Hand-over after my visit to the national bomb disposal service.

Their teams still walk up to suspect objects too often. They want a remotely driven, tracked bomb disposal robot with an arm, a gripper and two water disruptors. They will take 30 a year. It is a premium product: reliability comes before price, but they won't pay for tooling.

**Getting there**
- It passes an 800 mm door and rides in a van bay 1,600 mm long and 1,200 mm high, tools on. The van's lift allows 220 kg.
- It drives at 0.5 m/s, climbs 30° ramps and straddles 60 mm rubble.
- It runs four hours at a mean 250 W, outdoors, from -30 to 40 °C. Their chargers are 24 V.
- If it dies, they drag it out forwards with up to 2,000 N.

**Working**
- With the disruptors off, it lifts 30 kg within 600 mm of the arm's shoulder, and 5 kg at 1,600 mm.
- It grips objects up to 150 mm across. Other hand tools they own fit ISO 9409-1-50-4-M6.
- A power loss must not drop the load.
- The operator needs to see the way ahead, the jaws and the surroundings, by radio or by wire.

**Their disruptors**
- These are certified and recoilless, 2.4 kg each, with a 34 mm barrel, 635 mm long, and a breech standing up from the middle. They come with a keyed safety unit.
- Each must be aimed separately, and both must come off quickly for gripper work.
- One stop button has to halt all motion and cut the firing supply.

**Upkeep**
Their own workshop does the repairs with hand tools. They want to change a track without pulling the wheel bearings, reach the control electronics without dismantling the arm, and get at the batteries even when the robot is dead.

**Design reasoning**

**What the brief comes down to**

The hard case is a long arm on a narrow, light vehicle. 30 kg at 600 mm is 30 × 9.81 × 0.6 = 177 N m, and 5 kg at 1,600 mm is 78 N m. I estimate the arm's own weight at full stretch as 15 kg at 0.375 m, 14 kg at 1.03 m and 8 kg at 1.51 m, which makes 315 N m. Tipping over the bow therefore governs the layout.

**Design decisions**

1. **Turret near the bow, arm folded to the rear.**
   - The turret stands 212 mm ahead of the tracks' middle. This puts the shoulder almost exactly above the first road wheels.
   - The upper arm is 750 mm, the forearm 560 mm and the hand 465 mm to the grip, so the reach is 1,775 mm.
   - A central turret would be simpler to package. But the folded elbow, with its 165 mm cable drum, would then overhang the tracks by about 165 mm at the stern, and the reach past the bow would shrink by 212 mm.

2. **Weight behind, and a firm front edge.**
   - Two 12 V, 55 Ah lead-acid batteries lie 450 mm behind the first wheels and give 33 × 9.81 × 0.45 = 146 N m against tipping.
   - A 12 kg steel plate, 330 × 116 × 40 mm, is screwed inside the stern, 0.85 m behind the first wheels, and adds 12 × 9.81 × 0.85 = 100 N m. Without it, the 419 N m of the worst lift would be 89 % of what tips the robot, too close for estimated weights.
   - Four bogies carry the road wheels and rock through 5°. The front ones rock one way only, so their leading arms rest on rubber-faced stops.
   - If they rocked freely, the robot would tip about their pivots, 105 mm further back. That would cost 209 × 9.81 × 0.105 = 215 N m.
   - I estimate 570 N m of restoring moment and let the load chart use 75 % of it, 427 N m.

3. **Tracks that come off sideways.**
   - The belts are bought, 115 mm wide with steel cords. Lugs inside them run between twin wheel discs.
   - One-piece wheels would have to come off their axles, bearings and all, for a track change. Here the outer discs are screwed to the hubs with five M5 screws each.
   - A bolt at the bow draws each idler forward in a slot that allows 8 mm either way.

4. **Worm joints that hold without power.**
   - Electric cylinders are lighter, but the elbow has to swing 210°, and a cylinder on a lever loses its moment arm before that.
   - Shoulder and elbow share a 50:1 worm set of module 2.5. Its lead angle is atan(2.5 / 31) = 4.6°, so it locks itself at rest. The price is an efficiency of about one half.
   - The wrist is a smaller version, 40:1.

5. **A turret that yields.** The folded arm lies over the battery hatch. The turret's clutch slips at 200 N m, so a person can push a dead robot's arm aside at the elbow with 200 / 0.685 = 292 N.

6. **Disruptors on the hand.**
   - On the turret they would need their own aiming drives. On the hand they use the arm's axes.
   - A 50.8 mm cross bar carries two clamps, which set elevation. A pin in each clamp sets the swivel.
   - Two star knobs release the whole carrier. The gripper's camera stays.

7. **Light, stiff arm sections.**
   - The upper arm is two 101.6 × 38.1 × 3.2 mm box tubes in 6061. With the shoulder's 1,000 N m peak shared between them, the cable port, the weakest section of the tube, sees 500,000 / 14,860 = 34 MPa.
   - The forearm is a 63.5 mm square tube with both motors inside. At its hand hole, about 280 N m gives 28 MPa. Tripled at the holes' edges, both stay under half of the 275 MPa yield.

8. **Electronics through the belly.** The control tray stands on a cover under the hull and comes out downward with the turret in place. The power tray leaves through the hatch once the batteries are out.

9. **One stop chain.** The stop button cuts the supply of the contactor's coil, the disruptors' safety unit and the camera servos. The contactor then drops the drive supply and the motor brakes close. Cameras and radio stay alive.

**Torque, axis by axis**

- **Tracks:** a 30° ramp with 30 kg aboard needs 239 × 9.81 × 0.5 = 1,172 N plus rolling drag. Two drives of 75 N m at a 109.5 mm radius give 1,370 N. If two front wheels carry everything, each takes 1,172 N on two 6204 bearings with a static rating of about 6.5 kN each.
- **Turret:** 150 N m rated. Full stretch with 9 kg of tools is 503 N m about the turret's axis, so a 15° side slope asks for 130 N m. The slewing ring's moment rating is to be confirmed with its supplier.
- **Shoulder:** stretched with 9 kg of tools it needs 315 + 159 = 474 N m; 620 rated. At peak torque each 32008 bearing takes 1,000 / 0.0625 / 2 = 8 kN. The worm's 16 kN thrust falls on one 30203 bearing with a static rating of about 18.6 kN, a thin margin before radial load and preload. These and the worm teeth's rating are to be worked out with the suppliers before release.
- **Elbow:** 30 kg at 1.025 m is 302 N m, plus about 100 for its own weight; 500 rated.
- **Wrist:** 30 × 9.81 × 0.465 = 137 N m plus the hand; 220 rated.
- **Roll:** 25 N m, so 30 kg may hang at most 85 mm off the roll axis.
- **Gripper:** a self-locking screw closes both fingers, with an estimated 570 N a jaw.

**Making thirty a year**

- **Hull:** laser-cut and TIG welded. Sides are 6.35 mm 6061; the bent bow and stern are 4.76 mm 5052, which takes the bends.
- **Joint housings, posts and boxes:** milled from 6061, with no castings to tool up for.
- **Wheel hubs, joint covers and shafts:** turned; shafts in 42CrMo4.
- **Arm hubs, wrist cheeks, gripper plates and sprockets:** 7075.
- **Tow hook, stern weight, bogie beams and fingers:** S355 plate.
- **Tubes:** sawn stock. **Lamp housing:** printed in ASA.
- **Gaskets:** cut from sheet, with washers setting the foam's squeeze at the hull covers.
- **Bought:** tracks, worm sets, gearmotors, roll actuator, slewing ring, bearings, seals, batteries, cameras, radio and modem.

**Cables**

The arm's motor cables rise through the turret's 40 mm bore from a free loop in the hull, which takes the twist of ±160°. Those for elbow, wrist and hand run on inside the left beam and loop outside each joint. Grip motor and gripper camera pass the roll actuator's slip ring. Hoses lead the battery gas out at the stern.

**Assembly**

1. Weld and paint the hull; fit hook, stern weight and trays.
2. Fit track drives, bogies, idlers and hubs with their inner discs.
3. Slide each track on with its sprocket, then add outer discs, skids and rails.
4. Fit batteries and bow panels; wire the hull.
5. Build the worm joints on the bench, picking shims for bearing preload.
6. Bolt shoulder, slewing ring and turret drive to the deck plate, with the harness laid through the bore; plug it in, lower the deck on and close the hatch.
7. Join beams and forearm, then wrist and gripper.
8. Add yoke, cameras, boxes and tools; run their leads and the arm's.

**Check against the brief**

- Door, 800 mm: met, 700 mm over the tracks.
- Van bay, 1,600 × 1,200 mm: met, about 1,460 mm long and 1,060 mm high, stowed with tools.
- Mass, 220 kg: to be weighed. The design mass is 209 kg, a piece-by-piece estimate with tools and stern weight, only 5 % under the limit.
- 0.5 m/s: met, 262°/s at the sprocket's 109.5 mm give 0.50 m/s.
- 30° ramp: force met; grip and stability to be tested, as the stern weight costs some stability uphill. The controller is to keep the arm folded on slopes over 15°, a rule that the model still lacks, since at full stretch the turret clutch could slip.
- 60 mm rubble: met, 77 mm under the belly screws.
- Four hours: 24 × 55 / 250 = 5.3 h at nominal capacity. At 10 A and with age lead-acid gives less, so mild weather isn't shown either until the supplier states that capacity. Missed at -30 °C, where lead-acid gives far less. See step 2.
- -30 °C: to be tested. The seals of the joints and the pan drive are low-temperature NBR, since FKM stiffens in such cold.
- 40 °C, outdoors: not shown. The heat of drivers and batteries in the closed hull is to be worked out, and the seals tested in rain.
- 24 V charging: met, through a panel socket.
- Tow, 2,000 N: under 40 MPa in the hook's shank; the bow plate behind it is to be pull-tested. The brakes stay shut, so the tracks slide, on the level up to a friction of 2,000 / (209 × 9.81) = 0.98.
- 30 kg at 600 mm: 177 N m plus about 242 for the arm at its worst bend make 419, against 427 allowed and 74 % of the 570 that tip the robot. The weights are estimates, so to be tested for tipping.
- 5 kg at 1,600 mm: at most 393 N m. Same verdict.
- 150 mm grip: the open jaws clear 159 mm at their narrowest. But at 150 mm each jaw slopes outward by about 20°, so the hold is to be tested.
- Tool flange: met, with pilot, threads and the standard's 6 mm pin hole in the roll actuator's flange. Without the hole, a tool with a pin would not seat.
- No dropped load: met by the worms with their motors' brakes, the self-locking gripper screw and the roll actuator's brake.
- Views: met by driving, zoom, pan-and-tilt and gripper cameras, over radio and tether.
- Disruptors: separate aim and quick removal met.
- Stop button: met by the circuit; to be tested.
- Upkeep: track, electronics and battery access met. Hand tools only: met once a hand-screwed bearing puller and press goes with the robots; it isn't in the model yet. I estimate 10 kN for the tightest bearing, and an M16 screw turned with 50 N m gives 50 / (0.2 × 0.016) = 15,600 N.
- Cost: not costed. Our own parts need no tooling; whether the track's maker has a mould is to be asked.

**Trade-offs that stay open**

- 30 kg on the stretched arm tips the robot, so the load chart falls to 6 kg at full reach. Only the operator enforces it. See step 1.
- With the disruptors on, full stretch over the bow takes 474 N m, 83 % of what tips the robot. The weights are estimates, so the controller keeps the jaws within 1,200 mm there.
- The long firing lead is unplugged before the turret turns to the rear. In case someone forgets, the controller still needs a turret limit while it is plugged in.

**Next steps**

Neither of these is in the model below yet, and both hold up its release.

1. An overload stop is missed. So far the controller only bars outward moves once its tilt sensor finds the hull nodding by over 1°. Strain gauges on the upper arm are to let the controller stop lifts and outward moves at 90 % of the tipping moment found by test, about 513 N m, and sooner on a slope. Their places, amplifier, leads and calibration are to be worked out.
2. Four hours at -30 °C are missed. Foam and heating mats, fed by the charger before a job, are to keep the batteries warm. The foam's thickness, the mats' power and the room for both are to be worked out.

design.py (build123d, millimetres) builds the pieces and their assembly, and ends with product, the parts list, where each made piece names the folder of its shop programs. Its other words: bodies: what moves as one, the first standing still; joins: how the copies of a body hold; joints: a tree, each at 0 in the pose drawn; stops: copies that meet at the end of a range; loops: pins that close a linkage; couples: gears, screws, belts and cables; cables: drawn only; order: each copy with the way it comes from, and how far; show: about six seconds of the product at work; carries: the load of its use; yearly: how many are made in a year; spec: the ratings, loads, sizes and flows of such a product; drives: what moves each axis; tools: tool points with their payload. Part 1 of 5:

FILE: design.py
"""Tracked bomb disposal robot with a five-axis arm, a gripper and two water disruptors. The front is toward -y."""

import contextlib
import math
from types import SimpleNamespace as Sizes

from build123d import *


# Stock sheet and plate
LIGHT, SHEET, PLATE, STOUT, HEAVY, THICK, SLAB, BAR, BILLET = 1.9, 3.04, 4.76, 6.35, 7.94, 9.53, 12.7, 15.88, 19.05
TUBE_WALL, SHIM = 3.175, 0.46
FOAM, GASKET = Sizes(thick=2.4, gap=1.6, holes={4: 7.7, 6: 11.6}), Sizes(thick=1.5, gap=1.2)  # as cut and as squeezed
CORD = Sizes(d=3, wide=4, deep=2.3, out=4.25)  # its groove round the deck's opening
CLEAR = {3: 3.4, 4: 4.5, 5: 5.5, 6: 6.6, 8: 9, 10: 11}  # ISO 273 clearance holes
SINK = {3: 6.5, 4: 8.5, 5: 10.5, 6: 11, 8: 15}  # counterbores for ISO 4762 heads
CLINCH = {4: Sizes(hole=5.4, d=7.9, high=2), 6: Sizes(hole=8.7, d=11, high=4)}  # self-clinching nuts
PRESS, HARD_PRESS, TIGHT, NIP, SLIP, EASY = 0.06, 0.095, 0.012, 0.022, 0.04, 0.12  # TIGHT: a k6 shaft; NIP: an N7 bore
LEAD_IN, LEAD_HOLE = 0.5, 6.5  # LEAD_HOLE takes a lead in its rubber bush

TURRET_POSE, ELBOW_POSE, HAND_POSE, ROLL_POSE, CAMERA_POSE, LATCH_POSE = 3, 17.5, 13, 8, 18, 100
AIM = ((37, 4.5), (-1, 0.5))  # how far the left and the right disruptor are swivelled and raised

# Hull
HULL_HALF, HULL_TOP, HULL_FLOOR, NOSE, TAIL, HULL_BEND = 205, 330, 85, -572, 598, 8
HULL_WALL, FLOOR_THICK = STOUT, 3.42
HULL_IN, FLOOR_TOP = HULL_HALF - HULL_WALL, HULL_FLOOR + FLOOR_THICK
BOW = [(-355, HULL_TOP), (-383, HULL_TOP), (NOSE, 245), (NOSE, 116), (-515, HULL_FLOOR), (-480, HULL_FLOOR)]
STERN = [(495, HULL_FLOOR), (530, HULL_FLOOR), (TAIL, 130), (TAIL, 296), (574, HULL_TOP), (544, HULL_TOP)]
GLACIS_ANGLE = math.degrees(math.atan2(BOW[1][1] - BOW[2][1], BOW[1][0] - BOW[2][0]))
GLACIS = Pos(0, *BOW[1]) * Rot(GLACIS_ANGLE, 0, 0)
COVER_HALF, OPENING_HALF, COVER_ROW = 199, 172, 184
DECK = Sizes(ends=(-378, -46), opening=(-322, -75), rows=(-338, -255, -160, -60), across=(-92, 92))
HATCH = Sizes(ends=(-38, 540), opening=(-8, 510), rows=(-23, 86, 196, 305, 415, 524), across=(-62, 62))
DECK_LOW, HATCH_LOW, BELLY_LOW = HULL_TOP, HULL_TOP + FOAM.gap, HULL_FLOOR - FOAM.gap - SHEET
DECK_TOP = DECK_LOW + THICK
PANEL = Sizes(x=101, y=-95, wide=190, long=172, mouth_wide=146, mouth_long=124, rim=7)
PANEL_SCREWS = [(x, y) for x in (-88, 0, 88) for y in (-78, 78)]
PANEL_DROP = PANEL.mouth_long * math.sin(math.radians(GLACIS_ANGLE))
PANEL_PORTS, PORT_D = (-46, 0, 46), 16
PANEL_WALL = Pos(0, PANEL.mouth_long / 2) * Rot(90 - GLACIS_ANGLE, 0, 0) * Pos(0, -PANEL_DROP / 2)
ANTENNA = Sizes(x=180, y=556, high=165)
STOP_BUTTON, VENT = (130, 315), (-90, TAIL, 275)
GAS_OUTLETS = [(side * 40, TAIL, 275) for side in (-1, 1)]  # of the batteries
STERN_WEIGHT = Sizes(wide=330, high=116, thick=40, z=197, bolts=[(x, y) for x in (-130, 130) for y in (-38, 38)])  # below the vent and the gas hoses
HOOK = Sizes(z=184, wide=62, high=112, bolts=[(x, y) for x in (-18, 18) for y in (-43, 43)], pivot=(92, 34))
LATCH = Sizes(long=82, low=-12, top=20, hole=8.3, gap=BILLET + 1.2, cheek=PLATE, shut=-47)
PLUNGER = Sizes(at=(54, 5), thread=(10, 1), pin=5, stroke=6)  # locks the shut latch to the hook
EYE = Sizes(wide=36, high=28, long=44, bore=20, screws=14, y=-356, lead=(-42, -314))  # housing of the small cameras

# Inside the hull
BATTERY = Sizes(wide=138, long=229, high=208, y=172, pad=4, liner=6)
STRAP_FOOT = 158
MOUNT_HIGH, STANDOFF_HIGH, STANDOFF_D = 15, 10, 4.2
TRAY = Sizes(wide=284, long=206, logic_y=-340, power_y=-62, feet=[(x, y) for x in (-132, 132) for y in (-93, 93)])
BELLY = Sizes(opening=(294, 216), cover=(350, 272), screws=[(x, y) for x in (-162, -54, 54, 162) for y in (-123, 123)] + [(-162, 0), (162, 0)])
BOARD = Sizes(wide=80, long=60, thick=1.6, holes=[(x, y) for x in (-36, 36) for y in (-26, 26)], supply=(-33, 10), motor=(0, 24), feedback=(16, -24), bus=(-23, -24), bus_pitch=13)
DRIVER_SPOTS = [(x, y) for y in (0, 66) for x in (-84, 0, 84)]
CONTROLLER_SPOT = (0, -66)
PORTS = {"stop": (-24, 24), "contactor": (-12, 24), "lamp": (0, 24), "tools": (18, 24), "tilt": (33, 13), "pan": (20, 1.5), "radio": (6, -24), "tether": (22, -24), "service": (33, 0)}
# Bought modules: width over the feet, length, height, and their places on a tray
LOGIC_MODULES = {"Command radio": (76, 50, 22, [(-84, -62)]), "Tether modem": (76, 50, 22, [(84, -62)])}
POWER_MODULES = {"Track driver": (110, 76, 32, [(-62, 14), (62, 14)]), "Contactor": (76, 46, 58, [(92, -56)]), "Converter": (76, 50, 24, [(0, -56), (-92, -56)]),
                 "Main fuse": (76, 24, 26, [(84, 78)]), "Fuse box": (84, 36, 34, [(0, 78)]), "Return bar": (76, 30, 22, [(-84, 78)])}

# Running gear; "out" is measured from the hull's side
TRACK = Sizes(out=87.5, wide=115, thick=9, cleat=9, cleat_root=17, cleat_tip=11, count=46, window_wide=22, window_long=26)
LUG = Sizes(wide=58, high=12, root=18, tip=9, taper=3, play=1)  # inside the track, between the wheels' discs
IDLER = Sizes(y=-470, z=180, r=114, holes=6, hole_d=46, hole_r=64)
ROAD = Sizes(z=102, r=84, holes=5, hole_d=28, hole_r=52, pitch=210)
SPROCKET = Sizes(y=480, z=189, r=105, teeth=12, tooth=8, wide=52, web=8, rim=18, tooth_wide=18, holes=6, hole_d=40, hole_r=60)
BOGIE = Sizes(ys=(-173, 247), z=145, half=20, thick=THICK, out=6, boss=50, swing=2.5, flange=50, flats=17)  # behind the wheels
BOGIE_STOP = Sizes(at=72, long=50, high=20)
STOP_PAD = Sizes(long=40, wide=15, thick=4)
WHEEL = Sizes(gap=60, rim=23, rim_thick=6, web=5, seat=56, half=44, flange=80, flange_thick=11, circle=68, bolts=5)
AXLE_D, AXLE_BEARING = 20, (20, 47, 14)  # 6204
BEARINGS_OUT = (TRACK.out - WHEEL.half, TRACK.out + WHEEL.half - 24)
TENSION = Sizes(deep=44.45, rise=23, travel=8, flange=72, ring=62, flats=30)  # travel each way
STUD = Sizes(d=16, pitch=2, bogie=(-32, -7), idler=(-44, -8.5))  # threads inside the hull
RAIL = Sizes(z=240, long=630, high=31.75, deep=15.875, out=118)
DRIVE = Sizes(shaft=30, key=(8, 7), key_long=40, thread=(20, 1.5), thread_long=34, bearing=(30, 62, 16), pilot=80, circle=100, flange=122, flange_thick=10, long=58, second=32, box=70)

# Turret
TURRET_Y, SHOULDER_Y, SHOULDER_Z = -212, -65, 475
RING = Sizes(outer=200, split=150, bore=100, high=20, step=3, outer_circle=180, inner_circle=120, dowel=6, dowel_deep=5)
DOWEL = (RING.outer_circle / 2, 0)  # above the pinion, where it fixes the gears' centres
TABLE = Sizes(d=212, thick=12, skirt=11, bore=40, recess=44, recess_deep=4)
HYBRID = 9  # a joint's cable: 2 x 1.5 and 8 x 0.25 mm2, screened, for a twist of 360 degrees a metre each way
HARNESS = {"wrist": (HYBRID, 0, -12), "elbow": (HYBRID, -11, -7), "shoulder": (HYBRID, 11, -7), "hand": (HYBRID, 0, -1), "video": (5, -14, 3), "tilt": (4, -10, 10),
           "bow camera": (3, -4, 14), "lamp": (4, 15, 2), "pan": (4, 9, 5), "tools": (4, 11, 11), "firing": (3, 4, 14)}  # diameter and place in the turret's bore
SLACK = Sizes(d=25, bend=45, top=252, rear=-100, y=-205, z=205)  # the bundle's loop in the hull, and where it is tied
BUNDLE = {"wrist": (0, -6.6), "elbow": (-6.6, 0), "shoulder": (6.6, 0), "hand": (0, 6.6), "pan": (0, 0),
          "video": (-7, -7), "tilt": (-7, 7), "lamp": (7, -7), "tools": (7, 7)}  # places in that loop
TIE_LUG = Sizes(long=44, out=12, notch=(12, 5))
ANCHOR = Pos(TIE_LUG.out + SLACK.d / 2 - HULL_IN, SLACK.y, SLACK.z)
TABLE_LOW = DECK_TOP + RING.step + RING.high
TABLE_TOP = TABLE_LOW + TABLE.thick
SLEW = Sizes(module=2, gear=72, pinion=18, backlash=0.2, face=20, drop=40, mount=44, hub=10, bolts=[(x, y) for x in (22, 42) for y in (-38, 38)])
SLEW_CENTRES = SLEW.module * (SLEW.gear + SLEW.pinion) / 2
SLEW_STOP = Sizes(x=-128, wide=22, high=33, bolts=(-10, 10), angle=163, reach=120, lug_z=5.5, lug_bolts=(-8, 8))
FOOT = Sizes(front=-20, way=44, bolts=[(x, z) for x in (-8, 64) for z in (-34, 34)])  # foot of the shoulder housing
FOOT_SPOTS = [(z, SHOULDER_Y + x) for x, z in FOOT.bolts]
POST = Sizes(x=130, y=-81, wide=44.45, deep=50.8, low=428, high=620, ties=(12, 40), tilt_z=540)
POST_OUT = POST.x + POST.wide / 2
YOKE = Sizes(y=SHOULDER_Y + FOOT.front - BILLET / 2, bolts=(-14, 14), bolt_z=387, post_bolts=(-11, 11))
BOX = Sizes(wide=110, deep=84, high=86, z=455, wall=4, thick_wall=12)
BOX_X, BOX_Y = POST_OUT + BOX.wide / 2, POST.y - POST.deep / 2 + BOX.deep / 2
LAMP = Sizes(z=44, wide=82, chin=62, deep=24, spout=7, flare=21, bolts=[(-22, -40), (22, -40)])

# Worm joints, with z along the joint's axis and x along the worm toward its motor
LARGE = Sizes(module=2.5, teeth=50, worm=31, neck=23.5, face=26, thread=44, hub=56, hub_half=25, room=134, r=79, half=52, out=58, end=86,
              shaft=40, bore=24, key=(12, 8), nut=(35, 1.5, 52, 8), bearing=(40, 68, 19), abutment=46, seal=(50, 62, 5), keys=(45, 25), relief=(41, 70, 20))
SMALL = Sizes(module=2, teeth=40, worm=26, neck=21.6, face=20, thread=34, hub=38, hub_half=19, room=88, r=56, half=41, out=44, end=44 + BAR,
              shaft=25, bore=13, key=(8, 7), nut=(20, 1, 32, 6), bearing=(25, 47, 15), abutment=30, seal=(32, 42, 4), keys=(32, 14), relief=(30, 48, 16))
for stage in (LARGE, SMALL):
    stage.centres = (stage.module * stage.teeth + stage.worm) / 2
    stage.fit = stage.shaft + 0.06  # bore of all that is keyed to the shaft
    stage.lid = stage.half - 8  # the face that the cover lies on
    stage.reader = stage.hub / 2 + (17 if stage is LARGE else 16)  # radius of the read head's screws
WORM = Sizes(bearing=(17, 40, 13.25), back=86, seat=49, cap=60, cap_thick=6, spigot=3, shim=0.5, cap_circle=50, shoulder=34, boss=32, ear=21, coupling=41, key=18, backlash=0.2)
FLANGE = Sizes(wide=104, high=64, bolts=[(x, y) for x in (-43, 43) for y in (-22, 22)], screws=[(-43, 0), (43, 0)], pilot=58, pilot_high=2.5)
MOTOR = Sizes(d=52, pilot=32, pilot_high=3, circle=45, bolt=4, shaft=14, reach=24, key=(5, 5))
SLEW_MOTOR = Sizes(d=70, pilot=52, pilot_high=3, circle=62, bolt=5, shaft=16, key=(5, 5))
MOTOR_LONG = {"turret": 190, "shoulder": 190, "elbow": 175, "wrist": 150}

# Arm
UPPER_ARM, FOREARM = 750, 560
BEAM = Sizes(high=101.6, wide=38.1, start=70, tongue=60, bolts=[(x, y) for x in (93, 119) for y in (-34, 34)], port=175, grommet=(21, 25), hatch=465)
FORE_TUBE, CABLE_TIES = 63.5, (165, 395)
SOCKETS = Sizes(wide=56, long=120, opening=(32, 92), motors=(-17, 17), encoders=(-39, 39), bolts=[(x, y) for x in (-22, 22) for y in (-50, 0, 50)])  # plate on the forearm
FORE_START = WORM.back + 2 * THICK
DRUM = Sizes(d=165, thick=12, bolts=[(0, -24), (0, 24)])
GUARD = Sizes(high=24, half=44)
ROD = Sizes(d=12.7, pitch=1.27, x=-52, z=32, sunk=16, thread=12, foot=30, lean=21, long=170, hook=150, tip=24, radius=19)  # 1/2-20 UNF

# Hand. Its frame: z forward along the roll axis, y up
ROLL = Sizes(start=106, long=66, side=88, bore=70, floor=5, drain=30, flange=8, output=7, corner=35, plug=(-12, 16), camera_plug=(12, 16), bolts=[(z, y) for z in (13, 39) for y in (-32, 32)])
ROLL_GASKET = Sizes(thick=8, gap=5)  # as cut and as squeezed
GRIP_START = ROLL.start + ROLL.long + ROLL.flange + ROLL.output
TOOL_FLANGE = Sizes(pilot=31.5, deep=4, circle=50, pin=6, pin_deep=6)  # ISO 9409-1-50-4-M6
PALM = Sizes(bore=12.1, half=38.1, high=50.8, long=118, window=(10, 110), window_half=28.5, bolts=[(x, z) for x in (-33.3, 33.3) for z in (22, 98)])
GRIP_MOTOR = Sizes(d=36, long=72, circle=30, shaft=8, reach=21)
FINGER = Sizes(pivot=(52, 75), pin=(64, 135), nut_pin=(19, 195), nut=20, knee=205, tip=300, jaw=44, pad=3, gap=0.5, travel=40, pitch=1.75)  # linkage
JAW = Sizes(wide=36, groove=18, deep=6)  # a V between two pads
JAW_Z = FINGER.tip - FINGER.jaw / 2
JAW_BACK = FINGER.gap + FINGER.pad + SLAB
PIN = Sizes(d=8, pivot=10, half=SLAB / 2 + PLATE + 0.3)
BRIDGE = Sizes(z=213, half=20, bolts=(-13, 13))

# Tools
CARRIER = Sizes(half=52, cheek=42, tail=8, ends=(54, 150), low=PALM.high / 2 + PLATE, knobs=[(0, 76), (0, 132)])
CARRIER_TOP = CARRIER.low + STOUT
CROSS_BAR = Sizes(d=50.8, long=610, y=60, z=305, clamps=(-160, 160))
HANDLE = Sizes(d=12, long=125, collar=16, pitch=1.75, sunk=19)
SIGHT = Sizes(z=30, high=74, handle=56, lead=(-23.5, 34), bolts=(-12, 12))
CLAMP = Sizes(long=50.8, top=58, ear=42, slit=7, bolts=(-13, 13))
SWIVEL = Sizes(d=24, long=24, neck=21, groove=9, lock=13)
BARREL = Sizes(d=34, rear=-290, front=345, rise=24)
SADDLE = Sizes(half=31, bolt=24, rear=(-110, -72), front=(38, 102), caps=(-91, 90), cap=BILLET)

# Cameras
SERVO = Sizes(d=40, long=32, circle=34, horn=24, horn_high=8, horn_circle=16, seal=(24, 28, 3))
CAMERA = Sizes(side=88.9, corner=10, ends=(-115, 65), x=57, shelf=28, screw_y=14, bolts=(-50, 0))
CAMERA_RIB = Sizes(wide=9.525, thick=TUBE_WALL, top=-6.3)
HEAD = Sizes(wide=64, side=48, rise=42)


# ---------------------------------------------------------------- features

UP, DOWN, LEFT, RIGHT, FRONT, BACK = (0, 0, 1), (0, 0, -1), (-1, 0, 0), (1, 0, 0), (0, -1, 0), (0, 1, 0)
CUT = Mode.SUBTRACT
FROM_BELOW, FROM_ABOVE = (Align.CENTER, Align.CENTER, Align.MIN), (Align.CENTER, Align.CENTER, Align.MAX)


def polar(r, angle):
    return r * math.cos(math.radians(angle)), r * math.sin(math.radians(angle))


def circle_of(d, count, start=0):
    return [polar(d / 2, start + k * 360 / count) for k in range(count)]


def at_z(spots, z):
    return [(x, y, z) for x, y in spots]


def facing(spot, way):
    """A place at spot whose z points that way."""
    return Plane(spot, z_dir=way).location


def aimed(spot, way, toward):
    """The place of an elbow plug that stands that way, with its cable leaving toward the other."""
    return Plane(spot, Vector(way).cross(Vector(toward)), way).location


def oblong(u0, u1, v0, v1, r=0):
    return [(u0, v0, r), (u1, v0, r), (u1, v1, r), (u0, v1, r)]


def centred(wide, long, r=0):
    return oblong(-wide / 2, wide / 2, -long / 2, long / 2, r)


def mirrored(half):
    return half + [(-u, *rest) for u, *rest in reversed(half)]


def outline(corners, plane=Plane.XY):
    """A sketch through corners (u, v) or (u, v, radius)."""
    points, turns = [Vector(*c[:2]) for c in corners], []
    for k, (corner, p) in enumerate(zip(corners, points)):
        a, b = (points[k - 1] - p).normalized(), (points[(k + 1) % len(points)] - p).normalized()
        r, half = corner[2] if len(corner) > 2 else 0, math.radians(a.get_angle(b)) / 2
        turns.append([p + a * (r / math.tan(half)), p + (a + b).normalized() * (r / math.sin(half) - r), p + b * (r / math.tan(half))] if r else [p])
    with BuildSketch(plane) as sketch:
        with BuildLine():
            for turn, after in zip(turns, turns[1:] + turns[:1]):
                if len(turn) == 3:
                    ThreePointArc(*turn)
                if (turn[-1] - after[0]).length > 1e-6:
                    Line(turn[-1], after[0])
        make_face()
    return sketch.sketch


def slab(corners, low, high, along="z", mode=Mode.ADD):
    """Extrudes an outline from low to high: corners are (x, y) along z, (y, z) along x, and (x, z) along y."""
    plane, way = {"z": (Plane.XY, UP), "x": (Plane.YZ, RIGHT), "y": (Plane.XZ, BACK)}[along]
    extrude(outline(corners, Plane(Vector(way) * low, plane.x_dir, plane.z_dir)), high - low, way, mode=mode)


def disc(d, low, high, spots=((0, 0),), mode=Mode.ADD):
    with Locations(*at_z(spots, low)):
        Cylinder(d / 2, high - low, align=FROM_BELOW, mode=mode)


def ring_pocket(inner, outer, low, high):
    with BuildSketch(Plane.XY.offset(low)) as ring:
        Circle(outer)
        Circle(inner, mode=CUT)
    extrude(ring.sketch, high - low, mode=CUT)


def stud(d, long, spot, way):
    with Locations(facing(spot, way)):
        Cylinder(d / 2, long, align=FROM_BELOW)


def turned(*profile):
    """Revolves a profile of (diameter, z) or (diameter, z, chamfer) about z."""
    points, corners = [Vector(c[0] / 2, c[1]) for c in profile], []
    for k, (corner, p) in enumerate(zip(profile, points)):
        near = (points[k - 1], points[(k + 1) % len(points)])
        corners += [p + (q - p).normalized() * corner[2] for q in near] if len(corner) > 2 else [p]
    revolve(outline([(p.X, p.Y) for p in corners], Plane.XZ), Axis.Z)


def centre_hole(z, way=1):
    """The last two points of a profile that ends in a 60 degree centre."""
    return [(3.46, z), (0, z - 3 * way)]


def holes(d, deep, spots, way=UP, frame=Location()):
    """Holes that start at spots, on a face that looks that way."""
    with Locations(*[frame * facing(spot, way) for spot in spots]):
        Cylinder(d / 2, deep, align=FROM_ABOVE, mode=CUT)


def cones(d, small, spots, way=UP):
    """Chamfers of 45 degrees at the mouths of holes."""
    with Locations(*[facing(spot, way) for spot in spots]):
        Cone(small / 2, d / 2, (d - small) / 2, align=FROM_ABOVE, mode=CUT)


def seat(d, deep, spot, way=UP):
    """A bore with its lead-in."""
    holes(d, deep, [spot], way)
    cones(d + 2 * LEAD_IN, d, [spot], way)


def counterbored(m, deep, sunk, spots, way=UP):
    holes(CLEAR[m], deep, spots, way)
    holes(SINK[m], sunk, spots, way)


def countersunk(m, deep, spots, way=UP):
    holes(CLEAR[m], deep, spots, way)
    cones(2.26 * m, CLEAR[m], spots, way)  # ISO 10642


def key_depth(key):
    """How deep a DIN 6885 key lies in its shaft."""
    return {5: 3, 7: 4, 8: 5}[key[1]]


def key_top(d, key):
    return d / 2 - key_depth(key) + key[1] + 0.3


def keyway(d, key, low, high, twin=False):
    slab(oblong(-key_top(d, key) if twin else 0, key_top(d, key), -key[0] / 2, key[0] / 2), low, high, mode=CUT)


def keyseat(d, key, z, long, side=1):
    slab(oblong(-key[0] / 2, key[0] / 2, z - long / 2, z + long / 2, key[0] / 2), *sorted((side * (d / 2 - key_depth(key)), side * (d / 2 + 1))), "x", CUT)


def spanner_flats(across, low, high):
    for side in (-1, 1):
        slab(oblong(*sorted((side * across / 2, side * across)), -across, across), low, high, mode=CUT)


def folded(path, thick, radius):
    """The section of a sheet that follows a path, with its metal to the left of it."""
    points = [Vector(*p) for p in path]
    ways = [(b - a).normalized() for a, b in zip(points, points[1:])]
    right, left = [], []
    for p, a, b in zip(points, ways[:1] + ways, ways + ways[-1:]):
        turn = a.cross(b).Z
        q = p + Vector(-a.Y - b.Y, a.X + b.X) * (thick / (1 + a.dot(b)))
        radii = (0, 0) if abs(turn) < 1e-9 else (radius + thick, radius) if turn > 0 else (radius, radius + thick)
        right.append((p.X, p.Y, radii[0]))
        left.append((q.X, q.Y, radii[1]))
    return right + left[::-1]


def gear_outline(module, teeth, backlash, plane=Plane.XY):
    """Involute teeth of 20 degrees, with a tooth on x."""
    pitch = module * teeth / 2
    base, root, tip = pitch * math.cos(math.radians(20)), pitch - 1.25 * module, pitch + module

    def unrolled(r):
        angle = math.acos(min(base / r, 1))
        return math.tan(angle) - angle

    start = max(base, root)
    radii = (start, 0.55 * start + 0.45 * tip, tip)
    halves = [math.degrees((math.pi * module / 2 - backlash) / (2 * pitch) + unrolled(pitch) - unrolled(r)) for r in radii]
    with BuildSketch(plane) as sketch:
        with BuildLine():
            for k in range(teeth):
                middle, step = k * 360 / teeth, 360 / teeth
                for side in (-1, 1):
                    ThreePointArc(*[polar(r, middle + side * half) for r, half in zip(radii, halves)])
                    if start > root:
                        Line(polar(root, middle + side * halves[0]), polar(start, middle + side * halves[0]))
                ThreePointArc(polar(tip, middle - halves[2]), polar(tip, middle), polar(tip, middle + halves[2]))
                ThreePointArc(polar(root, middle + halves[0]), polar(root, middle + step / 2), polar(root, middle + step - halves[0]))
        make_face()
    return sketch.sketch


def hexagon(flats):
    return circle_of(flats / math.cos(math.pi / 6), 6)


# ---------------------------------------------------------------- hull


def cover_screws(cover):
    return [(x, y) for x in (-COVER_ROW, COVER_ROW) for y in cover.rows] + [(x, y) for x in cover.across for y in (cover.rows[0], cover.rows[-1])]


def bogie_range(side, y):
    """A front bogie's leading arm rests on its pad, so that the first road wheels bear what the robot holds out over the bow."""
    middle = side * BOGIE.swing if y == BOGIE.ys[0] else 0
    return [middle - BOGIE.swing, middle + BOGIE.swing]


def bogie_stops(side, y):
    """The two blocks above a bogie's arms, from its pivot: at the ends of the swing an arm lies flat on a block's pad."""
    slope = math.degrees(math.atan2(ROAD.z - BOGIE.z, ROAD.pitch / 2))
    return [Rot(0, 0, arm * slope + end) * Pos(arm * BOGIE_STOP.at, BOGIE.half + STOP_PAD.thick + BOGIE_STOP.high / 2) for arm, end in zip((-1, 1), bogie_range(side, y))]


def module_feet(modules):
    return [(x + side * (wide / 2 - 5), y) for wide, _, _, spots in modules.values() for x, y in spots for side in (-1, 1)]


def board_feet():
    return [(x + u, y + v) for x, y in [*DRIVER_SPOTS, CONTROLLER_SPOT] for u, v in BOARD.holes]


def make_hull_side():
    with BuildPart() as part:
        slab([(y, z, HULL_BEND + PLATE) for y, z in BOW[1:-1] + STERN[1:-1]], 0, HULL_WALL)
        disc(DRIVE.pilot, 0, HULL_WALL, [(SPROCKET.y, SPROCKET.z)], CUT)
        disc(CLEAR[8], 0, HULL_WALL, [(SPROCKET.y + u, SPROCKET.z + v) for u, v in circle_of(DRIVE.circle, 4, 45)] + [(y, RAIL.z) for y in BOGIE.ys], CUT)
        disc(16.3, 0, HULL_WALL, [(y, BOGIE.z) for y in BOGIE.ys], CUT)
        r = AXLE_D / 2 + 0.2
        slab(oblong(IDLER.y - r - TENSION.travel, IDLER.y + r + TENSION.travel, IDLER.z - r, IDLER.z + r, r), 0, HULL_WALL, mode=CUT)
    return part.part


def make_bow_plate():
    with BuildPart() as part:
        slab(folded(BOW, PLATE, HULL_BEND), -HULL_IN, HULL_IN, "x")
        for side in (-1, 1):
            panel = GLACIS * Pos(side * PANEL.x, PANEL.y)
            extrude(outline(centred(PANEL.mouth_wide + 2 * PANEL.rim, PANEL.mouth_long + 2 * PANEL.rim, 4), Plane(panel)), -PLATE, mode=CUT)
            holes(4, PLATE, at_z(PANEL_SCREWS, 0), frame=panel)
            holes(CLEAR[10], PLATE, [(side * (HULL_IN - TENSION.deep / 2), NOSE, IDLER.z + TENSION.rise)], FRONT)
        holes(CLEAR[8], PLATE, [(x, NOSE, HOOK.z + z) for x, z in HOOK.bolts], FRONT)
    return part.part


def make_stern_plate():
    with BuildPart() as part:
        slab(folded(STERN, PLATE, HULL_BEND), -HULL_IN, HULL_IN, "x")
        holes(8, PLATE, [(side * ANTENNA.x, ANTENNA.y, HULL_TOP) for side in (-1, 1)])
        holes(12, PLATE, [VENT, *GAS_OUTLETS], BACK)
        holes(CLEAR[8], PLATE, [(x, TAIL, STERN_WEIGHT.z + z) for x, z in STERN_WEIGHT.bolts], BACK)
    return part.part


def make_stern_weight():
    """Balances the arm. Its face at z = 0 lies on the inside of the stern plate."""
    with BuildPart() as part:
        slab(centred(STERN_WEIGHT.wide, STERN_WEIGHT.high, 6), -STERN_WEIGHT.thick, 0)
        holes(8, 18, at_z(STERN_WEIGHT.bolts, 0))
    return part.part


def make_floor_plate():
    with BuildPart() as part:
        slab(oblong(-HULL_IN, HULL_IN, BOW[-1][0], STERN[0][0]), 0, FLOOR_THICK)
        slab([(x, TRAY.logic_y + y, r) for x, y, r in centred(*BELLY.opening, 10)], 0, FLOOR_THICK, mode=CUT)
        disc(CLINCH[6].hole, 0, FLOOR_THICK, [(x, TRAY.logic_y + y) for x, y in BELLY.screws], CUT)
        disc(5, 0, FLOOR_THICK, [(x, TRAY.power_y + y) for x, y in TRAY.feet], CUT)
    return part.part


def make_belly_cover():
    """The logic tray stands on it, and comes out with it while the turret stays on."""
    with BuildPart() as part:
        slab(centred(*BELLY.cover, 12), 0, SHEET)
        disc(7, 0, SHEET, BELLY.screws, CUT)
        disc(5, 0, SHEET, TRAY.feet, CUT)
    return part.part


def make_belly_gasket():
    with BuildPart() as part:
        slab(centred(*BELLY.cover, 12), 0, FOAM.thick)
        slab(centred(*BELLY.opening, 10), 0, FOAM.thick, mode=CUT)
        disc(FOAM.holes[6], 0, FOAM.thick, BELLY.screws, CUT)
    return part.part


def make_top_frame():
    with BuildPart() as part:
        slab(oblong(-HULL_IN, HULL_IN, BOW[0][0], STERN[-1][0]), 0, HULL_WALL)
        for cover in (DECK, HATCH):
            slab(round_opening(cover), 0, HULL_WALL, mode=CUT)
            disc(6, 0, HULL_WALL, cover_screws(cover), CUT)
    return part.part


def cover_plate(cover, thick, hole=7):
    slab(oblong(-COVER_HALF, COVER_HALF, *cover.ends, 10), 0, thick)
    disc(hole, 0, thick, cover_screws(cover), CUT)


def round_opening(cover, out=0):
    return oblong(-OPENING_HALF - out, OPENING_HALF + out, cover.opening[0] - out, cover.opening[1] + out, 10 + out)


def make_hatch_gasket():
    """A washer, captive in each hole, sets the squeeze."""
    with BuildPart() as part:
        cover_plate(HATCH, FOAM.thick, FOAM.holes[6])
        slab(round_opening(HATCH), 0, FOAM.thick, mode=CUT)
    return part.part


def make_hatch_cover():
    with BuildPart() as part:
        cover_plate(HATCH, SHEET)
        disc(22.4, 0, SHEET, [STOP_BUTTON], CUT)  # IEC 60947-5-1 D22
    return part.part


def make_turret_deck():
    with BuildPart() as part:
        cover_plate(DECK, THICK)
        with BuildSketch():
            add(outline(round_opening(DECK, CORD.out + CORD.wide / 2)))
            add(outline(round_opening(DECK, CORD.out - CORD.wide / 2)), mode=CUT)
        extrude(amount=CORD.deep, mode=CUT)
        disc(RING.split + 4, 0, THICK, [(0, TURRET_Y)], CUT)
        disc(CLEAR[8], 0, THICK, [(x, TURRET_Y + y) for x, y in circle_of(RING.outer_circle, 12, 15)], CUT)
        countersunk(6, THICK, [(SLEW_CENTRES + x, TURRET_Y + y, THICK) for x, y in SLEW.bolts])
        holes(RING.dowel, RING.dowel_deep, [(*DOWEL, THICK)], frame=Pos(0, TURRET_Y))
        with Locations(Pos(0, TURRET_Y) * Pos(*DOWEL, THICK - RING.dowel_deep)):
            Cone(0, RING.dowel / 2 - 0.1, 0.29 * RING.dowel, align=FROM_ABOVE, mode=CUT)  # the drill's point
        disc(CLEAR[8], 0, THICK, [(SLEW_STOP.x + x, TURRET_Y) for x in SLEW_STOP.bolts], CUT)
        disc(LEAD_HOLE, 0, THICK, [EYE.lead], CUT)
        disc(3, 0, THICK, [(side * EYE.screws, EYE.y) for side in (-1, 1)], CUT)
    return part.part


def make_panel_frame():
    with BuildPart() as part:
        slab(centred(PANEL.wide, PANEL.long, 4), 0, SHEET)
        slab(centred(PANEL.mouth_wide - 2, PANEL.mouth_long - 2, 2), 0, SHEET, mode=CUT)
        disc(CLEAR[4], 0, SHEET, PANEL_SCREWS, CUT)
    return part.part


def make_panel_gasket():
    with BuildPart() as part:
        slab(centred(PANEL.wide, PANEL.long, 4), 0, FOAM.thick)
        slab(centred(PANEL.mouth_wide + 2 * PANEL.rim, PANEL.mouth_long + 2 * PANEL.rim, 4), 0, FOAM.thick, mode=CUT)
        disc(FOAM.holes[4], 0, FOAM.thick, PANEL_SCREWS, CUT)
    return part.part


def recess():
    """The level floor and the upright wall of a panel's recess, seen from the side in the plane of the glacis."""
    y, z = polar(PANEL_DROP, -90 - GLACIS_ANGLE)
    return [(PANEL.mouth_long / 2, 0), (PANEL.mouth_long / 2 + y, z), (-PANEL.mouth_long / 2, 0)]


def make_panel_tray():
    with BuildPart() as part:
        slab(folded(recess(), LIGHT, 2), -PANEL.mouth_wide / 2, PANEL.mouth_wide / 2, "x")
        holes(PORT_D + 0.3, LIGHT, [(x, 0, 0) for x in PANEL_PORTS], frame=PANEL_WALL)
    return part.part


def make_panel_cheek():
    top, corner, low = recess()
    with BuildPart() as part:
        slab([(top[0] + 3, 0), (corner[0] + 1.5, corner[1] - 4, 3), (low[0] - 3, -2), (low[0] - 3, 0)], 0, LIGHT)
    return part.part


def make_hook_plate():
    with BuildPart() as part:
        slab(centred(HOOK.wide, HOOK.high, 12), 0, SLAB)
        disc(CLEAR[8], 0, SLAB, HOOK.bolts, CUT)
    return part.part


def make_tow_hook():
    """x runs forward from the hook plate, y up. The tip leans inward, so a pull draws the ring into the throat."""
    x, y = HOOK.pivot
    with BuildPart() as part:
        slab([(0, -26), (50, -22, 30), (90, -40, 30), (142, -33, 26), (142, 8, 5), (116, 8, 4), (128, -17, 8), (72, -10, 14), (66, 18, 9),
              (x + 12, y - 12, 10), (x + 12, y + 12, 10), (50, y + 8, 20), (22, 28, 20), (0, 28)], -BILLET / 2, BILLET / 2)
        disc(8.2, -BILLET / 2, BILLET / 2, [HOOK.pivot], CUT)
        holes(PLUNGER.pin + 1, BILLET, [(*PLUNGER.at, BILLET / 2)], frame=Pos(x, y) * Rot(0, 0, LATCH.shut))
    return part.part


def make_hook_latch():
    """A channel that straddles the hook; it turns about z, and x runs along it."""
    half = LATCH.gap / 2
    with BuildPart() as part:
        slab([(-11, LATCH.low, 6), (LATCH.long - 20, LATCH.low, 6), (LATCH.long, 2, 4), (LATCH.long, LATCH.top, 1), (22, LATCH.top, 1), (22, 9, 6), (-11, 9, 6)], -half - LATCH.cheek, half + LATCH.cheek)
        slab(oblong(LATCH.low, LATCH.top - SHEET, -half, half), -11, LATCH.long, "x", CUT)
        disc(LATCH.hole, -half - LATCH.cheek, half + LATCH.cheek, mode=CUT)
        disc(PLUNGER.thread[0], -half - LATCH.cheek, -half, [PLUNGER.at], CUT)
    return part.part


def make_camera_pod():
    """Houses a bullet camera, which looks toward -y."""
    with BuildPart() as part:
        slab(oblong(-EYE.wide / 2, EYE.wide / 2, 0, EYE.high, 1), -EYE.long / 2, EYE.long / 2, "y")
        seat(EYE.bore, EYE.long - 4, (0, EYE.long / 2, EYE.high / 2), BACK)
        holes(13, EYE.long, [(0, EYE.long / 2, EYE.high / 2)], BACK)
        disc(CLEAR[3], 0, EYE.high, [(-EYE.screws, 0), (EYE.screws, 0)], CUT)
    return part.part


BATTERY_POCKET = centred(2 * (BATTERY.wide + BATTERY.liner), BATTERY.long + 2 * BATTERY.liner, 6 + BATTERY.liner)


def make_battery_frame():
    with BuildPart() as part:
        slab(centred(2 * STRAP_FOOT + 20, BATTERY.long + 30, 6), 0, HEAVY)
        slab(BATTERY_POCKET, 0, HEAVY, mode=CUT)
        disc(5, 0, HEAVY, [(-STRAP_FOOT, 0), (STRAP_FOOT, 0)], CUT)
    return part.part


def make_battery_liner():
    """Gives way to cases that are up to 2 mm over size."""
    with BuildPart() as part:
        slab(BATTERY_POCKET, 0, BATTERY.liner)
        slab(centred(2 * BATTERY.wide - 1, BATTERY.long - 1, 6), 0, BATTERY.liner, mode=CUT)
    return part.part


def make_battery_strap():
    half = BATTERY.wide + 3
    with BuildPart() as part:
        slab(folded(mirrored([(-STRAP_FOOT - 9, 0), (-half, 0), (-half, BATTERY.high - HEAVY + 0.85 * BATTERY.pad)]), LIGHT, 2), -25, 25, "y")
        disc(6.5, 0, LIGHT, [(-STRAP_FOOT, 0), (STRAP_FOOT, 0)], CUT)
    return part.part


def make_battery_pad():
    with BuildPart() as part:
        slab(centred(2 * BATTERY.wide - 16, 48, 4), 0, BATTERY.pad)
    return part.part


def tray_plate(modules):
    slab(centred(TRAY.wide, TRAY.long, 8), 0, SHEET)
    disc(CLEAR[5], 0, SHEET, TRAY.feet, CUT)
    disc(CLINCH[4].hole, 0, SHEET, module_feet(modules), CUT)


def make_logic_tray():
    with BuildPart() as part:
        tray_plate(LOGIC_MODULES)
        disc(STANDOFF_D, 0, SHEET, board_feet(), CUT)
    return part.part


def make_power_tray():
    with BuildPart() as part:
        tray_plate(POWER_MODULES)
    return part.part


def make_driver_board():
    with BuildPart() as part:
        slab(centred(BOARD.wide, BOARD.long), 0, BOARD.thick)
        disc(3.2, 0, BOARD.thick, BOARD.holes, CUT)
    return part.part


def make_controller_board():
    return make_driver_board()


# ---------------------------------------------------------------- running gear


def track_runs():
    """The wheels that the track goes round: centre, radius, and the directions from it in which the track arrives and leaves."""
    wheels = [(Vector(IDLER.y, IDLER.z), IDLER.r), (Vector(BOGIE.ys[0] - ROAD.pitch / 2, ROAD.z), ROAD.r),
              (Vector(BOGIE.ys[1] + ROAD.pitch / 2, ROAD.z), ROAD.r), (Vector(SPROCKET.y, SPROCKET.z), SPROCKET.r)]
    leave = [math.degrees(math.atan2((b - a).Y, (b - a).X) - math.acos((r - s) / (b - a).length)) for (a, r), (b, s) in zip(wheels, wheels[1:] + wheels[:1])]
    return [(centre, r, leave[k - 1], leave[k - 1] + (leave[k] - leave[k - 1]) % 360) for k, (centre, r) in enumerate(wheels)]


def track_loop(rise):
    with BuildSketch() as sketch:
        with BuildLine():
            arcs = [CenterArc(centre, r + rise, arrive, leave - arrive) for centre, r, arrive, leave in track_runs()]
            for arc, after in zip(arcs, arcs[1:] + arcs[:1]):
                Line(arc @ 1, after @ 0)
        make_face()
    return sketch.sketch


def track_stations(phase):
    """Places a pitch apart on the track's cords, with x pointing outward. Phase 0 starts at the top of the sprocket."""
    runs, pieces = [(centre, r + TRACK.thick / 2, arrive, leave) for centre, r, arrive, leave in track_runs()], []
    for k, (centre, r, arrive, leave) in enumerate(runs):
        start = runs[k - 1][0] + polar(runs[k - 1][1], arrive)
        pieces += [((centre + polar(r, arrive) - start).length, start, 0, arrive), (r * math.radians(leave - arrive), centre, r, arrive)]
    pitch, places = sum(p[0] for p in pieces) / TRACK.count, []
    along = phase * pitch
    for long, origin, r, angle in pieces:
        while along < long - 1e-6:
            turn = angle + math.degrees(along / r) if r else angle
            places.append(Pos(origin + (polar(r, turn) if r else polar(along, angle + 90))) * Rot(0, 0, turn))
            along += pitch
        along -= long
    return places


def track_lug():
    """Guides the track between the wheels' discs, and takes the sprocket's pull. x points outward from the cords."""
    root, tip, half = -TRACK.thick / 2, -TRACK.thick / 2 - LUG.high, LUG.wide / 2
    with BuildPart() as part:
        slab([(0, LUG.root / 2), (root, LUG.root / 2), (tip, LUG.tip / 2, 3), (tip, -LUG.tip / 2, 3), (root, -LUG.root / 2), (0, -LUG.root / 2)], -half, half)
        for side in (-1, 1):
            slab([(tip, side * (half - LUG.taper)), (root - 2, side * half), (tip, side * half)], -LUG.root, LUG.root, "y", CUT)
    return part.part


def make_track():
    """An endless track of a belt maker, with its steel cords at half the belt's thickness, on both sides of the windows."""
    root, tip = TRACK.thick / 2 - 1, TRACK.thick / 2 + TRACK.cleat
    cleat = outline([(root, -TRACK.cleat_root / 2), (tip, -TRACK.cleat_tip / 2, 2), (tip, TRACK.cleat_tip / 2, 2), (root, TRACK.cleat_root / 2)])
    lug = track_lug()
    with BuildPart() as part:
        with BuildSketch():
            add(track_loop(TRACK.thick))
            with Locations(*track_stations(0.5)):
                add(cleat)
            add(track_loop(0), mode=CUT)
        extrude(amount=TRACK.wide / 2, both=True)
        with Locations(*track_stations(0.5)):
            add(lug)
        with Locations(*track_stations(0)):
            Box(2 * TRACK.thick, TRACK.window_long, TRACK.window_wide, mode=CUT)
    return part.part


WHEEL_BOLTS = circle_of(WHEEL.circle, WHEEL.bolts, 90)


def make_disc(wheel):
    d, inside = 2 * wheel.r, 2 * (wheel.r - WHEEL.rim_thick)
    with BuildPart() as part:
        turned((WHEEL.seat, 0, LEAD_IN), (d, 0, 2), (d, WHEEL.rim, 2), (inside, WHEEL.rim), (inside - 6, WHEEL.web), (WHEEL.seat, WHEEL.web))
        disc(CLEAR[5], 0, WHEEL.web, WHEEL_BOLTS, CUT)
        disc(wheel.hole_d, 0, WHEEL.web, circle_of(2 * wheel.hole_r, wheel.holes, 54), CUT)
    return part.part


def make_road_wheel():
    return make_disc(ROAD)


def make_idler_wheel():
    return make_disc(IDLER)


def make_wheel_hub():
    """The discs slip on to its pilots and are screwed to its flanges."""
    half, face, fit, (_, outside, wide) = WHEEL.half, WHEEL.gap / 2, WHEEL.seat - EASY, AXLE_BEARING
    bore, second, back = outside - NIP, BEARINGS_OUT[1] - TRACK.out, face - WHEEL.flange_thick
    end = [(WHEEL.seat, back), (WHEEL.flange, back), (WHEEL.flange, face, LEAD_IN), (fit, face), (fit, half, 1), (bore, half, LEAD_IN)]
    with BuildPart() as part:
        turned(*[(d, -z, *rest) for d, z, *rest in reversed(end)], *end, (bore, second), (bore - 5, second), (bore - 5, wide - half), (bore, wide - half))
        for side in (-1, 1):
            holes(5, WHEEL.flange_thick, at_z(WHEEL_BOLTS, side * face), (0, 0, side))
    return part.part


def make_bearing_spacer():
    """Between a wheel's inner rings, so that both are pressed on without load on their balls."""
    long = BEARINGS_OUT[1] - BEARINGS_OUT[0] - AXLE_BEARING[2]
    with BuildPart() as part:
        turned((AXLE_D + 0.5, 0, LEAD_IN), (27, 0, LEAD_IN), (27, long, LEAD_IN), (AXLE_D + 0.5, long, LEAD_IN))
    return part.part


def make_hub_cap():
    fit = AXLE_BEARING[1] - NIP + HARD_PRESS
    with BuildPart() as part:
        turned((0, 0), (38, 0), (38, -6), (fit, -6, LEAD_IN), (fit, 0), (WHEEL.seat - 2, 0), (WHEEL.seat - 2, 2), (18, 11), (0, 11))
    return part.part


def axle_end():
    """The two bearing seats of an axle, relieved between them, with a groove for a DIN 471 circlip."""
    d, (first, second), wide = AXLE_D + TIGHT, BEARINGS_OUT, AXLE_BEARING[2]
    clip, relief = second + wide, AXLE_D - 0.4
    return [(26, first), (d, first), (d, first + wide + 1), (relief, first + wide + 1), (relief, second - 1), (d, second - 1),
            (d, clip), (19, clip), (19, clip + 1.5), (d, clip + 1.5), (d, clip + 5, 1), *centre_hole(clip + 5)]


def make_wheel_axle():
    low, high = BOGIE.out + 2, BOGIE.out + BOGIE.thick
    with BuildPart() as part:
        turned((0, low), (AXLE_D - SLIP, low, 1), (AXLE_D - SLIP, high), (26, high), *axle_end())
    return part.part


def make_idler_axle():
    """It screws into the tension block, by flats that lie between hull and track. An O-ring in its flange shuts the hull's slot."""
    neck = -5.5
    with BuildPart() as part:
        turned((0, STUD.idler[0]), (STUD.d, STUD.idler[0], 1.5), (STUD.d, neck - 4), (13, neck - 4), (13, neck), (AXLE_D - SLIP, neck, LEAD_IN), (AXLE_D - SLIP, 0),
               (TENSION.ring, 0), (TENSION.ring, CORD.deep), (TENSION.flange, CORD.deep, LEAD_IN), (TENSION.flange, 7, 1), (34, 7), (34, 28, 1), (26, 28), *axle_end())
        spanner_flats(TENSION.flats, 10, 28)
    return part.part


def make_tension_block():
    with BuildPart() as part:
        slab(oblong(-25, 30, -22, TENSION.rise + 12, 4), -TENSION.deep, 0)
        holes(STUD.d, TENSION.deep, [(0, 0, 0)])
        holes(10, 42, [(-25, TENSION.rise, -TENSION.deep / 2)], LEFT)
    return part.part


def axle_spots():
    return [(side * ROAD.pitch / 2, ROAD.z - BOGIE.z) for side in (-1, 1)]


def make_bogie_beam():
    with BuildPart() as part:
        with BuildSketch():
            for x, y in axle_spots():
                SlotCenterPoint((x / 2, y / 2), (x, y), 2 * BOGIE.half)
            Circle(BOGIE.half + 6)
        extrude(amount=BOGIE.thick)
        disc(AXLE_D + 0.2, 0, BOGIE.thick, axle_spots(), CUT)
        disc(30.3, 0, BOGIE.thick, mode=CUT)
    return part.part


def make_bogie_boss():
    with BuildPart() as part:
        turned((24, 0, LEAD_IN), (30, 0, LEAD_IN), (30, BOGIE.thick), (34, BOGIE.thick), (34, BOGIE.boss, 1), (24, BOGIE.boss, LEAD_IN))
    return part.part


def make_bogie_pin():
    d, clip = AXLE_D - SLIP, BOGIE.out + BOGIE.boss + 0.3
    with BuildPart() as part:
        turned((0, STUD.bogie[0]), (STUD.d, STUD.bogie[0], 1.5), (STUD.d, -8), (13, -8), (13, -4), (STUD.d, -4), (STUD.d, 0),
               (BOGIE.flange, 0, LEAD_IN), (BOGIE.flange, BOGIE.out - 1, LEAD_IN), (34, BOGIE.out - 1), (34, BOGIE.out - 0.1), (d, BOGIE.out - 0.1),
               (d, clip), (19, clip), (19, clip + 1.5), (d, clip + 1.5), (d, clip + 14, 1), (0, clip + 14))
        spanner_flats(BOGIE.flats, clip + 5, clip + 14)
    return part.part


def make_bogie_stop():
    with BuildPart() as part:
        slab(centred(BOGIE_STOP.long, BOGIE_STOP.high, 3), 0, BAR)
    return part.part


def make_stop_pad():
    with BuildPart() as part:
        slab(centred(STOP_PAD.long, STOP_PAD.wide, 2), 0, STOP_PAD.thick)
    return part.part


def make_sprocket():
    half, d, tip = SPROCKET.wide / 2, 2 * SPROCKET.r, SPROCKET.r + SPROCKET.tooth
    floor, narrow, wide = SPROCKET.r - LUG.high - LUG.play, LUG.tip / 2 + LUG.play, LUG.root / 2 + 2 * LUG.play
    with BuildPart() as part:
        turned((DRIVE.shaft, -half, LEAD_IN), (d, -half), (d, half), (DRIVE.shaft, half, LEAD_IN))
        for low, high in ((-half, -SPROCKET.web / 2), (SPROCKET.web / 2, half)):
            ring_pocket(28, SPROCKET.r - SPROCKET.rim, low, high)
        with BuildSketch() as teeth:
            Circle(SPROCKET.r)
            with PolarLocations(0, SPROCKET.teeth):
                add(outline([(SPROCKET.r - 3, -10), (tip, -6, 2), (tip, 6, 2), (SPROCKET.r - 3, 10)]))
            fillet([v for v in teeth.vertices() if abs(Vector(v).length - SPROCKET.r) < 1e-3], 5)
            Circle(SPROCKET.r - 5, mode=CUT)
        extrude(amount=SPROCKET.tooth_wide / 2, both=True)
        with BuildSketch():
            with PolarLocations(0, SPROCKET.teeth, 180 / SPROCKET.teeth):
                add(outline([(floor, -narrow, 4), (SPROCKET.r + 1, -wide), (SPROCKET.r + 1, wide), (floor, narrow, 4)]))
        extrude(amount=half, both=True, mode=CUT)
        disc(SPROCKET.hole_d, -SPROCKET.web, SPROCKET.web, circle_of(2 * SPROCKET.hole_r, SPROCKET.holes, 30), CUT)
        keyway(DRIVE.shaft, DRIVE.key, -half, half)
    return part.part


DRIVE_KEYS, DRIVE_END = (TRACK.out, -HULL_WALL - DRIVE.box / 2), TRACK.out + SPROCKET.wide / 2 - 5


def make_drive_shaft():
    d, collar, hub = DRIVE.shaft, DRIVE.second + DRIVE.bearing[2], TRACK.out - SPROCKET.wide / 2
    end, inner = DRIVE_END, 5 - HULL_WALL - DRIVE.box
    with BuildPart() as part:
        turned((0, inner), (d - SLIP, inner, 1), (d - SLIP, -1.85), (28.6, -1.85), (28.6, 0), (d + TIGHT, 0), (d + TIGHT, collar), (36, collar), (36, hub, 1), (d - SLIP, hub),
               (d - SLIP, end, 1), (16.4, end), (16.4, end + 4), (DRIVE.thread[0], end + 4), (DRIVE.thread[0], end + DRIVE.thread_long, 1.5), (0, end + DRIVE.thread_long))
        holes(8, 22, [(0, 0, inner)], DOWN)
        for z in DRIVE_KEYS:
            keyseat(d, DRIVE.key, z, DRIVE.key_long)
    return part.part


def make_drive_housing():
    bore, wide = DRIVE.bearing[1] - NIP, DRIVE.bearing[2]
    with BuildPart() as part:
        turned((bore, -3, LEAD_IN), (DRIVE.pilot - 0.3, -3, LEAD_IN), (DRIVE.pilot - 0.3, 0), (DRIVE.flange, 0, LEAD_IN), (DRIVE.flange, DRIVE.flange_thick, 1),
               (78, DRIVE.flange_thick), (78, DRIVE.long, 2), (bore, DRIVE.long, LEAD_IN), (bore, DRIVE.second), (bore - 6, DRIVE.second), (bore - 6, wide), (bore, wide))
        disc(CLEAR[8], 0, DRIVE.flange_thick, circle_of(DRIVE.circle, 4, 45), CUT)
    return part.part


RAIL_BOLTS = [(side * (BOGIE.ys[1] - BOGIE.ys[0]) / 2, 0) for side in (-1, 1)]


def make_track_rail():
    half = RAIL.high / 2
    with BuildPart() as part:
        slab(oblong(-half, half, 0, RAIL.deep), -RAIL.long / 2, RAIL.long / 2, "x")
        slab(oblong(TUBE_WALL - half, half - TUBE_WALL, TUBE_WALL, RAIL.deep), -RAIL.long / 2, RAIL.long / 2, "x", CUT)
        disc(CLEAR[8], 0, TUBE_WALL, RAIL_BOLTS, CUT)
    return part.part


def make_track_skid():
    top = IDLER.z + IDLER.r - RAIL.z - 1
    with BuildPart() as part:
        slab(mirrored([(RAIL.long / 2 - 20, -14, 6), (RAIL.long / 2 - 5, top - 12, 6), (RAIL.long / 2 - 50, top, 60)]), 0, THICK)
        disc(CLEAR[8], 0, THICK, RAIL_BOLTS, CUT)
    return part.part

def make_rail_standoff():
    with BuildPart() as part:
        turned((0, 0), (22, 0, LEAD_IN), (22, RAIL.out, LEAD_IN), (0, RAIL.out))
        holes(8, 24, [(0, 0, 0)], DOWN)
        holes(8, 24, [(0, 0, RAIL.out)])
    return part.part


# ---------------------------------------------------------------- turret


def make_turret_table():
    with BuildPart() as part:
        turned((TABLE.bore, 0, LEAD_IN), (RING.split, 0), (RING.split, -2, LEAD_IN), (TABLE.d - 8, -2), (TABLE.d - 8, -TABLE.skirt), (TABLE.d, -TABLE.skirt),
               (TABLE.d, TABLE.thick, 2), (TABLE.recess, TABLE.thick, LEAD_IN), (TABLE.recess, TABLE.thick - TABLE.recess_deep), (TABLE.bore, TABLE.thick - TABLE.recess_deep))
        disc(8, 0, TABLE.thick, circle_of(RING.inner_circle, 8), CUT)
        disc(CLEAR[10], 0, TABLE.thick, FOOT_SPOTS, CUT)
        cones(26.6, CLEAR[10], at_z(FOOT_SPOTS, -2), DOWN)
        holes(6, 18, [(TABLE.d / 2, y, SLEW_STOP.lug_z) for y in SLEW_STOP.lug_bolts], RIGHT)
    return part.part


LUG_FLANK = [Vector(-r, SLEW_STOP.wide / 2 + STOP_PAD.thick).rotate(Axis.Z, -SLEW_STOP.angle) for r in (RING.outer / 2, SLEW_STOP.reach)]


def make_turret_lug():
    """On the table's rim. Past each end of the range a flank lies flat on a pad of the turret stop."""
    root, tip = LUG_FLANK
    with BuildPart() as part:
        slab([(root.X, -root.Y), (tip.X, -tip.Y, 1), (tip.X, tip.Y, 1), (root.X, root.Y)], -BAR / 2, BAR / 2)
        disc(TABLE.d, -BAR / 2, BAR / 2, mode=CUT)
        countersunk(6, 16, [(tip.X, y, 0) for y in SLEW_STOP.lug_bolts], RIGHT)
    return part.part


def make_turret_stop():
    with BuildPart() as part:
        slab(centred(STOP_PAD.long, SLEW_STOP.wide), 0, SLEW_STOP.high)
        holes(8, 20, [(x, 0, 0) for x in SLEW_STOP.bolts], DOWN)
    return part.part


def make_harness_seal():
    """Shuts the turret's bore and grips each lead; it is squeezed into the table's recess, under the shoulder's foot."""
    with BuildPart() as part:
        disc(TABLE.recess + 1.5, 0, TABLE.recess_deep)
        for d, x, y in HARNESS.values():
            disc(d, 0, TABLE.recess_deep, [(x, y)], CUT)  # slit with a knife to lay the lead in
    return part.part


def make_harness_lug():
    """A bridge on the inside of the hull's left wall, under which the harness tie passes. x points away from the wall."""
    half, (notch, deep) = TIE_LUG.long / 2, TIE_LUG.notch
    with BuildPart() as part:
        slab([(0, -half), (TIE_LUG.out, -half, 6), (TIE_LUG.out, half, 6), (0, half)], -SHEET / 2, SHEET / 2)
        slab(centred(2 * deep, notch, 2), -SHEET / 2, SHEET / 2, mode=CUT)
    return part.part


def make_turret_gear():
    hub = RING.inner_circle + 16
    with BuildPart() as part:
        extrude(gear_outline(SLEW.module, SLEW.gear, SLEW.backlash, Plane.XY.offset(-SLEW.drop)), SLEW.face)
        turned((0, SLEW.face - SLEW.drop), (hub, SLEW.face - SLEW.drop), (hub, 0, LEAD_IN), (RING.bore - SLIP, 0), (RING.bore - SLIP, 4, LEAD_IN), (0, 4))
        disc(RING.bore - 8, -SLEW.drop, 4, mode=CUT)
        disc(CLEAR[8], -SLEW.drop, 0, circle_of(RING.inner_circle, 8), CUT)
        disc(13, -SLEW.drop, 0, circle_of(RING.inner_circle - 4, 8, 15) + circle_of(RING.inner_circle - 4, 8, 30), CUT)  # lightening holes
    return part.part


def make_turret_pinion():
    with BuildPart() as part:
        extrude(gear_outline(SLEW.module, SLEW.pinion, SLEW.backlash), SLEW.face + 2)
        disc(30, -SLEW.hub, 0)
        seat(SLEW_MOTOR.shaft, SLEW.hub + SLEW.face + 2, (0, 0, -SLEW.hub), DOWN)
        keyway(SLEW_MOTOR.shaft, SLEW_MOTOR.key, -SLEW.hub, SLEW.face + 2)
    return part.part


def make_turret_motor_mount():
    """Hangs under the deck; its origin lies on the pinion's axis."""
    with BuildPart() as part:
        slab([(-35, -35, 8), (10, -47, 8), (51, -47, 8), (51, 47, 8), (10, 47, 8), (-35, 35, 8)], -SLEW.mount, 0)
        slab([(-40, -50), (12, -50), (12, -30), (32, -30, 8), (32, 30, 8), (12, 30), (12, 50), (-40, 50)], 7 - SLEW.mount, 0, mode=CUT)
        seat(SLEW_MOTOR.pilot, SLEW_MOTOR.pilot_high + 0.3, (0, 0, -SLEW.mount), DOWN)
        disc(34, -SLEW.mount, 0, mode=CUT)
        countersunk(SLEW_MOTOR.bolt, 7, at_z(circle_of(SLEW_MOTOR.circle, 4, 45), 7 - SLEW.mount))
        holes(6, 18, at_z(SLEW.bolts, 0))
    return part.part


YOKE_SEAT = 388  # underside of the wings below the posts
